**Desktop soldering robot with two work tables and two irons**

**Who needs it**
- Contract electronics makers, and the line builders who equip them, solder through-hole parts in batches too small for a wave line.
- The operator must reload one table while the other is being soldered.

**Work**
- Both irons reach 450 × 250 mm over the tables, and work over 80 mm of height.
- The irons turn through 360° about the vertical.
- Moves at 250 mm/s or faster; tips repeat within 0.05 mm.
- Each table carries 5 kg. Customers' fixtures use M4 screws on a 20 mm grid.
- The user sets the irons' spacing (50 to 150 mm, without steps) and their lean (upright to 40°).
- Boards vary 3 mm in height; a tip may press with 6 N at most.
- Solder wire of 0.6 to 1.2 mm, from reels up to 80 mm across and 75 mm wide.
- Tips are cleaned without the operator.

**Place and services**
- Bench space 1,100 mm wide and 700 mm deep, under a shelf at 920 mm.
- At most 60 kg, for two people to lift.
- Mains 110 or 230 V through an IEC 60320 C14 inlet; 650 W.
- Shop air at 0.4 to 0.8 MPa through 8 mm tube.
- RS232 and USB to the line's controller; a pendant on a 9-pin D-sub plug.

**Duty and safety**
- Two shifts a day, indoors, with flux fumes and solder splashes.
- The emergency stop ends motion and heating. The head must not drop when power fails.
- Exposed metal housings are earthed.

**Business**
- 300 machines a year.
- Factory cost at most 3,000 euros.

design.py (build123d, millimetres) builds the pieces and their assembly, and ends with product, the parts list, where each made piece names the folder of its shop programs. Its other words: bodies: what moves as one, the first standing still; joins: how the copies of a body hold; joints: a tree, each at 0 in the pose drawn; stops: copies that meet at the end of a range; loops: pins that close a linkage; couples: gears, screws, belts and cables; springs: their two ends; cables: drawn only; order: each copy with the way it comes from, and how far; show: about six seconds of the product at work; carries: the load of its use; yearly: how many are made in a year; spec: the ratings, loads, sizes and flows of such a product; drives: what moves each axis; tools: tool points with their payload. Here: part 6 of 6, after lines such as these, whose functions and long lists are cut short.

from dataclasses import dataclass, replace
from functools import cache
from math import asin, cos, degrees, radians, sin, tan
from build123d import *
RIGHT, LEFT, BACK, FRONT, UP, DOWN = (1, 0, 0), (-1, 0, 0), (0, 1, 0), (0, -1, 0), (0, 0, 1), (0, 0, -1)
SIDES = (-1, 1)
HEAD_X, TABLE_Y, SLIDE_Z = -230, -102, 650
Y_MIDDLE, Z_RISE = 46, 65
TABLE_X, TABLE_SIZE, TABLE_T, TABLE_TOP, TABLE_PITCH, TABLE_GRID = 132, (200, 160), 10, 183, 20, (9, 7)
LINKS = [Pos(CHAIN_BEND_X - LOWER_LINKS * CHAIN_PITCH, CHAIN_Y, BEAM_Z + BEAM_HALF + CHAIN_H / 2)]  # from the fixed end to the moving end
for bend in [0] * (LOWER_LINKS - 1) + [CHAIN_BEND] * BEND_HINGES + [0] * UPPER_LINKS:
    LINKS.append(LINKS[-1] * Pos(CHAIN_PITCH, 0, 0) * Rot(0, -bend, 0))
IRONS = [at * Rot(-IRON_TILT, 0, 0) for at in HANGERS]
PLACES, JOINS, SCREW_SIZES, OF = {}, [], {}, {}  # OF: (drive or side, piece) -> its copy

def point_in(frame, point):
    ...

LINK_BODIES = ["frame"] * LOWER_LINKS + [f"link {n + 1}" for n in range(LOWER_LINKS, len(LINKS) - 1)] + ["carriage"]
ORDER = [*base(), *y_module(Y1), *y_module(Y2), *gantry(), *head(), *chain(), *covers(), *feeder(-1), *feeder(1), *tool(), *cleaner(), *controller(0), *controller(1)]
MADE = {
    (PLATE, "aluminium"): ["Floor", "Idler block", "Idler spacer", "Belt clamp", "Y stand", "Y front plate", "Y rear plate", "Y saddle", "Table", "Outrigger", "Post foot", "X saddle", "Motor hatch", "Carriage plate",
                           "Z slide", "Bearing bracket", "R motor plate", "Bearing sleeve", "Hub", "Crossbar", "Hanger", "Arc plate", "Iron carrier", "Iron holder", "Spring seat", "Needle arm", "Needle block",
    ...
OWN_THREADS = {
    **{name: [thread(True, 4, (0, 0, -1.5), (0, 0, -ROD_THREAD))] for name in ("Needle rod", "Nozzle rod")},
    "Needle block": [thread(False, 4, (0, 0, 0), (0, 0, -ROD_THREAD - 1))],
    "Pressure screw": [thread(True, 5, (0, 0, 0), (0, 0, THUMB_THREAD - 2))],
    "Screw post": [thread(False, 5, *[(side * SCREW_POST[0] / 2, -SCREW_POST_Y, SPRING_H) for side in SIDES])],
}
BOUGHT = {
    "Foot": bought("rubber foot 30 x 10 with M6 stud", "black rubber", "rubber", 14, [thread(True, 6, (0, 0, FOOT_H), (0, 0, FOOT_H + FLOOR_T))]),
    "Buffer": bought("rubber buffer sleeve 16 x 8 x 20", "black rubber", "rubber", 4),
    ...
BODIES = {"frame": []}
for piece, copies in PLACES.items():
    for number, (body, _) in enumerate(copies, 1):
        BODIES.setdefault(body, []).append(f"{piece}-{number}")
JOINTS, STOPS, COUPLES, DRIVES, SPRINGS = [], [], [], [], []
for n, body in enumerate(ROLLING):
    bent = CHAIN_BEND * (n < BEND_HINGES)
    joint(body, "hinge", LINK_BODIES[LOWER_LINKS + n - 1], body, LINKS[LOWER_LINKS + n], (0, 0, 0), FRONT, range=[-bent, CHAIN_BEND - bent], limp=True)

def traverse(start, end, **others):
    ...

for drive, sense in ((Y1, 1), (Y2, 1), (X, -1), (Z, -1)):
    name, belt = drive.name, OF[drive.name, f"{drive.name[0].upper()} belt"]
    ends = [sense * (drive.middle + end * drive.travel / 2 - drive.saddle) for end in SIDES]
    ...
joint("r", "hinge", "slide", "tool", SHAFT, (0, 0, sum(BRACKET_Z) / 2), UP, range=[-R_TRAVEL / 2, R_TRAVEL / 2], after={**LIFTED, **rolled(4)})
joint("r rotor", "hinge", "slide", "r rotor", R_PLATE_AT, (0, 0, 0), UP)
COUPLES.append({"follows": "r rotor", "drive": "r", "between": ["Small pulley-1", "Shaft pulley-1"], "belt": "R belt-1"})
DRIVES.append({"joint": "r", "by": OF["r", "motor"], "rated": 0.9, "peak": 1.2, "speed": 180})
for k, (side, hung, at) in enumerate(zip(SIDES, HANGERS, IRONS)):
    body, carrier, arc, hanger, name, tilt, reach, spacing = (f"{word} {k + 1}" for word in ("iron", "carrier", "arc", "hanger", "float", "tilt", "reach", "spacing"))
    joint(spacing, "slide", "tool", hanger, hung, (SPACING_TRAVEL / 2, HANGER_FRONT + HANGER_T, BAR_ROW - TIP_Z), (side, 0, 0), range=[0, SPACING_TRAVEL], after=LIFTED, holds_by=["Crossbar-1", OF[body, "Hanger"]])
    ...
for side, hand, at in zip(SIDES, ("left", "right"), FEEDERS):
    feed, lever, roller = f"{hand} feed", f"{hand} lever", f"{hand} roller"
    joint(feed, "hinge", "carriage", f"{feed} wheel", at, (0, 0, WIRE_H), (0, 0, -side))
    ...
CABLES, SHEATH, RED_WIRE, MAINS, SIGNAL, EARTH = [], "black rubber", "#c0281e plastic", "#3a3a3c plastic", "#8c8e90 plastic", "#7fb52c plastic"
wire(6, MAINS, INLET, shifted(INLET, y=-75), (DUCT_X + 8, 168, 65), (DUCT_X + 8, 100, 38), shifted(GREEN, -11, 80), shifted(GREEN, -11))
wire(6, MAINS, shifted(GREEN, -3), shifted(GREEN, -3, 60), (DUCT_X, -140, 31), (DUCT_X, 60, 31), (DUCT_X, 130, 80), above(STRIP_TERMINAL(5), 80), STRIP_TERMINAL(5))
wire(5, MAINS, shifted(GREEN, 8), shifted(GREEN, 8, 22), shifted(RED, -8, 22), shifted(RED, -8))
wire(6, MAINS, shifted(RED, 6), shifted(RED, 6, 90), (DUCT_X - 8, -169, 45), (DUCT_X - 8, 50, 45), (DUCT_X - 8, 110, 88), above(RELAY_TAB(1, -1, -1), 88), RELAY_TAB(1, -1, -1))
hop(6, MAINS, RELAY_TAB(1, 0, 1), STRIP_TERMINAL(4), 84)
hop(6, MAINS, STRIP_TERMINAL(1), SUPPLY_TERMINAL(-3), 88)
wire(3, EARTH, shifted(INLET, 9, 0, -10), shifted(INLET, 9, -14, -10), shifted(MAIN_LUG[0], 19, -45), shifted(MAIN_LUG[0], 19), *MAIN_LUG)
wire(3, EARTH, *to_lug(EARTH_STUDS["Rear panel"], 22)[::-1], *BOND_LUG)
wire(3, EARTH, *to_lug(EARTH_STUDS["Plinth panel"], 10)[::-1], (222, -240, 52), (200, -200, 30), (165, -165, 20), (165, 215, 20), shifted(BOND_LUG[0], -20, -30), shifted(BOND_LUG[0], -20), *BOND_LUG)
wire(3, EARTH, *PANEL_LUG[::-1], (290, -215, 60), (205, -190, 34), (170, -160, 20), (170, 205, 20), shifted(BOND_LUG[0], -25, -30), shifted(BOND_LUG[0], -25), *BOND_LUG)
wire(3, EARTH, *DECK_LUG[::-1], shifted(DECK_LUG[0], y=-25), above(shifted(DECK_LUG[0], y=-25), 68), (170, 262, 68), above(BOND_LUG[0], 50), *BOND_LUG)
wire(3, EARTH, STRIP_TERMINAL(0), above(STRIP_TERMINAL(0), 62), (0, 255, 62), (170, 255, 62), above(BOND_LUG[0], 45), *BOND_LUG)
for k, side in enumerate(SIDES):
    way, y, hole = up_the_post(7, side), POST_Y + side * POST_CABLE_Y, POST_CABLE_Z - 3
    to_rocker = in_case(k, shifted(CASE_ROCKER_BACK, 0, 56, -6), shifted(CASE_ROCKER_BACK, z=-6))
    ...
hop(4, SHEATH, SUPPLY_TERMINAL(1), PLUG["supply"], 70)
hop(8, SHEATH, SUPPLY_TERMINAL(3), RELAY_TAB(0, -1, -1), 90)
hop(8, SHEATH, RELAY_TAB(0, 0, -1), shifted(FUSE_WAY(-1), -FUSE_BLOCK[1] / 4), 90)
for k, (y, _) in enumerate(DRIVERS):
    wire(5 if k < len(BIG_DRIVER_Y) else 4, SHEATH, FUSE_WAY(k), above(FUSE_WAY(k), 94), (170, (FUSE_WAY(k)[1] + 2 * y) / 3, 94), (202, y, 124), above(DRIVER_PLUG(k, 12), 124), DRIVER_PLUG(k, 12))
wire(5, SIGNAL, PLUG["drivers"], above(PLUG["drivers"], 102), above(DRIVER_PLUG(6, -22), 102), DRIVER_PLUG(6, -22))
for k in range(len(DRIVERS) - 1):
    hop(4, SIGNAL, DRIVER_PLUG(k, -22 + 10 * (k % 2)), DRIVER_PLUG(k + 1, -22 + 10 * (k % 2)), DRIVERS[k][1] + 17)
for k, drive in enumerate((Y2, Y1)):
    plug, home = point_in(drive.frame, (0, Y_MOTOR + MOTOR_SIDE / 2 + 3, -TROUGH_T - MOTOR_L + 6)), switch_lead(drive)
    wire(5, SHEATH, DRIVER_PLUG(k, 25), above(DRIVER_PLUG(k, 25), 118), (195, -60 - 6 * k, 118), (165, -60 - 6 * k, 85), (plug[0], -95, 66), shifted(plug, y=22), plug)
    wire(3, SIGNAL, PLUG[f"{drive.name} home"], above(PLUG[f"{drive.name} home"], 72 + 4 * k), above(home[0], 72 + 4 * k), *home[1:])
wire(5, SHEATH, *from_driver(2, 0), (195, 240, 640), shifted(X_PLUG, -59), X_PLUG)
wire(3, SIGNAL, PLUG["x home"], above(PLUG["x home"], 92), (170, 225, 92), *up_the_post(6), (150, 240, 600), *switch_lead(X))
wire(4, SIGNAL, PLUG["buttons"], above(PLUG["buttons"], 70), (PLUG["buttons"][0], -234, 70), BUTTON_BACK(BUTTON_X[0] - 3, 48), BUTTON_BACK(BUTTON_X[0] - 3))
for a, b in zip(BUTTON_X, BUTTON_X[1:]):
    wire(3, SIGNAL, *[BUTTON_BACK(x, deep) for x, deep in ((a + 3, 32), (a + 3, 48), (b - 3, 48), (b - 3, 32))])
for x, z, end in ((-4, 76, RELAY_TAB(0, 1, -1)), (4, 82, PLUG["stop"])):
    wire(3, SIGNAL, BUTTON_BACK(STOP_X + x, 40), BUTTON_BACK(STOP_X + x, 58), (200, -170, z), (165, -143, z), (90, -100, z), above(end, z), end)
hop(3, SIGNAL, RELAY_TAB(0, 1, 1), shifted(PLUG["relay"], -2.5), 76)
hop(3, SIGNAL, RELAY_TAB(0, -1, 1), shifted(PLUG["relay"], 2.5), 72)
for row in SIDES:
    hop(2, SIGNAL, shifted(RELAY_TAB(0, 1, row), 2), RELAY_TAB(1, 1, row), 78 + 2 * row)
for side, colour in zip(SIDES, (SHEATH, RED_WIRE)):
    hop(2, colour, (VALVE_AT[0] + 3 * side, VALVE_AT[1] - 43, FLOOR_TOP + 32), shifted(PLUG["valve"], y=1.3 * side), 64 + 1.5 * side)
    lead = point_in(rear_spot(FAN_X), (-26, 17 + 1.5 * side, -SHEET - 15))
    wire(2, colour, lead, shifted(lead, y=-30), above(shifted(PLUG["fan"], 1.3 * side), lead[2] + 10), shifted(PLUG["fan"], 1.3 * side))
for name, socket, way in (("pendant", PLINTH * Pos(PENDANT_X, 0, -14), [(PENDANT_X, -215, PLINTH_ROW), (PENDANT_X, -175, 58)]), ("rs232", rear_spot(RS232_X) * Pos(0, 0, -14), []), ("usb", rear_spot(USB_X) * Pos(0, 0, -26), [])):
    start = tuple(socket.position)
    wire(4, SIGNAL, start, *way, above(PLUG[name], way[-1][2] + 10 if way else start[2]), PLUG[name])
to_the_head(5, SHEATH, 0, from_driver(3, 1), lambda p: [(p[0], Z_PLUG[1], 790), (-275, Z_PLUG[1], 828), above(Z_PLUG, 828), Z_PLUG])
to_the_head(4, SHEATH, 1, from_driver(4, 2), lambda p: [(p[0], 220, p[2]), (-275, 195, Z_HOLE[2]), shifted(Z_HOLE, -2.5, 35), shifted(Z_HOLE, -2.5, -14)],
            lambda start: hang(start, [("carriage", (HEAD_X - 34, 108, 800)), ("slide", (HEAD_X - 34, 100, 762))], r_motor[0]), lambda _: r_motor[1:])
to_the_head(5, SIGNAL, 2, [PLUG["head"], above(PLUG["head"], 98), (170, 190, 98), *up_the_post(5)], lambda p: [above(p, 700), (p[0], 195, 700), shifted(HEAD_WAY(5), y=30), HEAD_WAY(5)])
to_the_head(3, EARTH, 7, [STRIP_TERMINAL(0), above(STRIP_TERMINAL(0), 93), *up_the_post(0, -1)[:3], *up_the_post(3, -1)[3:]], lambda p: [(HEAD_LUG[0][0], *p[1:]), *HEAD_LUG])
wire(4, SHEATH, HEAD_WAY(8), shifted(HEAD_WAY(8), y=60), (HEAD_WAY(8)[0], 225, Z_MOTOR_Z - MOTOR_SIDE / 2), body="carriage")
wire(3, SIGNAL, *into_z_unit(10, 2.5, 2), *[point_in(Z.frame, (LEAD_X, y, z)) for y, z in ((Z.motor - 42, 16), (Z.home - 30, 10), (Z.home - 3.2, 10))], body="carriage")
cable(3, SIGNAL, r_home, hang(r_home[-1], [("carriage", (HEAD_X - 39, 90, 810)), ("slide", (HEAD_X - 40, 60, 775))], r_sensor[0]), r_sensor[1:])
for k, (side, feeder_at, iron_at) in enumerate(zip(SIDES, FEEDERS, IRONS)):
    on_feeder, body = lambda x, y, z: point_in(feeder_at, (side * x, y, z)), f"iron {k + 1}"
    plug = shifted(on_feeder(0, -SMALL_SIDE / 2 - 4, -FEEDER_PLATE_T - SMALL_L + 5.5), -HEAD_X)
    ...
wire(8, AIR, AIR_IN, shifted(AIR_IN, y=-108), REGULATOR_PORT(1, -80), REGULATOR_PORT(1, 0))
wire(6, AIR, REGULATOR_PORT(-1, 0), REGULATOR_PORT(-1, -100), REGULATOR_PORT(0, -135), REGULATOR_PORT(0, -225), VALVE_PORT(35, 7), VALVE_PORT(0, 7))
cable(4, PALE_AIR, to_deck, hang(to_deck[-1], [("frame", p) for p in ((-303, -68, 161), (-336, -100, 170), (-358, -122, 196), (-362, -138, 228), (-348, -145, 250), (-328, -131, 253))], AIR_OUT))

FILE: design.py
product = {
    "name": "Desktop soldering robot with two tables and two irons",
    "yearly": 300,
    "pieces": {**{name: {"folder": name.lower().replace(" ", "_"), "material": material, "finish": finish, **({"threads": OWN_THREADS[name]} if name in OWN_THREADS else {})} for (material, finish), names in MADE.items() for name in names}, **BOUGHT},
    "bodies": BODIES,
    "joins": JOINS,
    "joints": JOINTS,
    "stops": STOPS,
    "couples": COUPLES,
    "springs": SPRINGS,
    "loops": [{"between": LINK_BODIES[-2:], "at": point_in(LINKS[-1], (0, 0, 0)), "axis": list(FRONT)}],
    "drives": DRIVES,
    "tools": [{"on": "Iron tip-2", "at": point_in(IRONS[1], (0, 0, 0)), "payload_kg": 0.5}, *[{"on": f"Table-{k + 1}", "at": [side * TABLE_X, TABLE_Y, TABLE_TOP], "payload_kg": 5} for k, side in enumerate(SIDES)]],
    "cables": CABLES,
    "order": ORDER,
    "carries": [{"on": ["Table-1"], "newtons": 50}, {"on": ["Table-2"], "newtons": 50}],
    "show": [
        {"move": {"z": Z_RISE}, "seconds": 0.5},
        *traverse(0, 2, y1=(0, 110)),
        {"move": {"z": -33}, "seconds": 0.5},
        {"move": {"left feed": 120, "right feed": 120}, "seconds": 0.5},
        {"move": {"z": 20, "y2": 100}, "seconds": 0.5},
        *traverse(2, 7, y1=(110, 0), y2=(100, 290), r=(0, 180)),
        {"move": {"z": -33}, "seconds": 0.5},
        {"move": {"y2": 250, "left feed": 300, "right feed": 300}, "seconds": 0.5},
        {"move": {"z": Z_RISE}, "seconds": 0.5},
        *traverse(7, 0, y2=(250, 0), r=(180, 0)),
    ],
    "spec": {"size": [None, 585, 800], "grams": 48000, "volts": 230, "watts": 650, "hot": {f"Iron {part}-{n}": heat for part, heat in (("tip", 380), ("heater", 120), ("grip", 50)) for n in (1, 2)}},
}
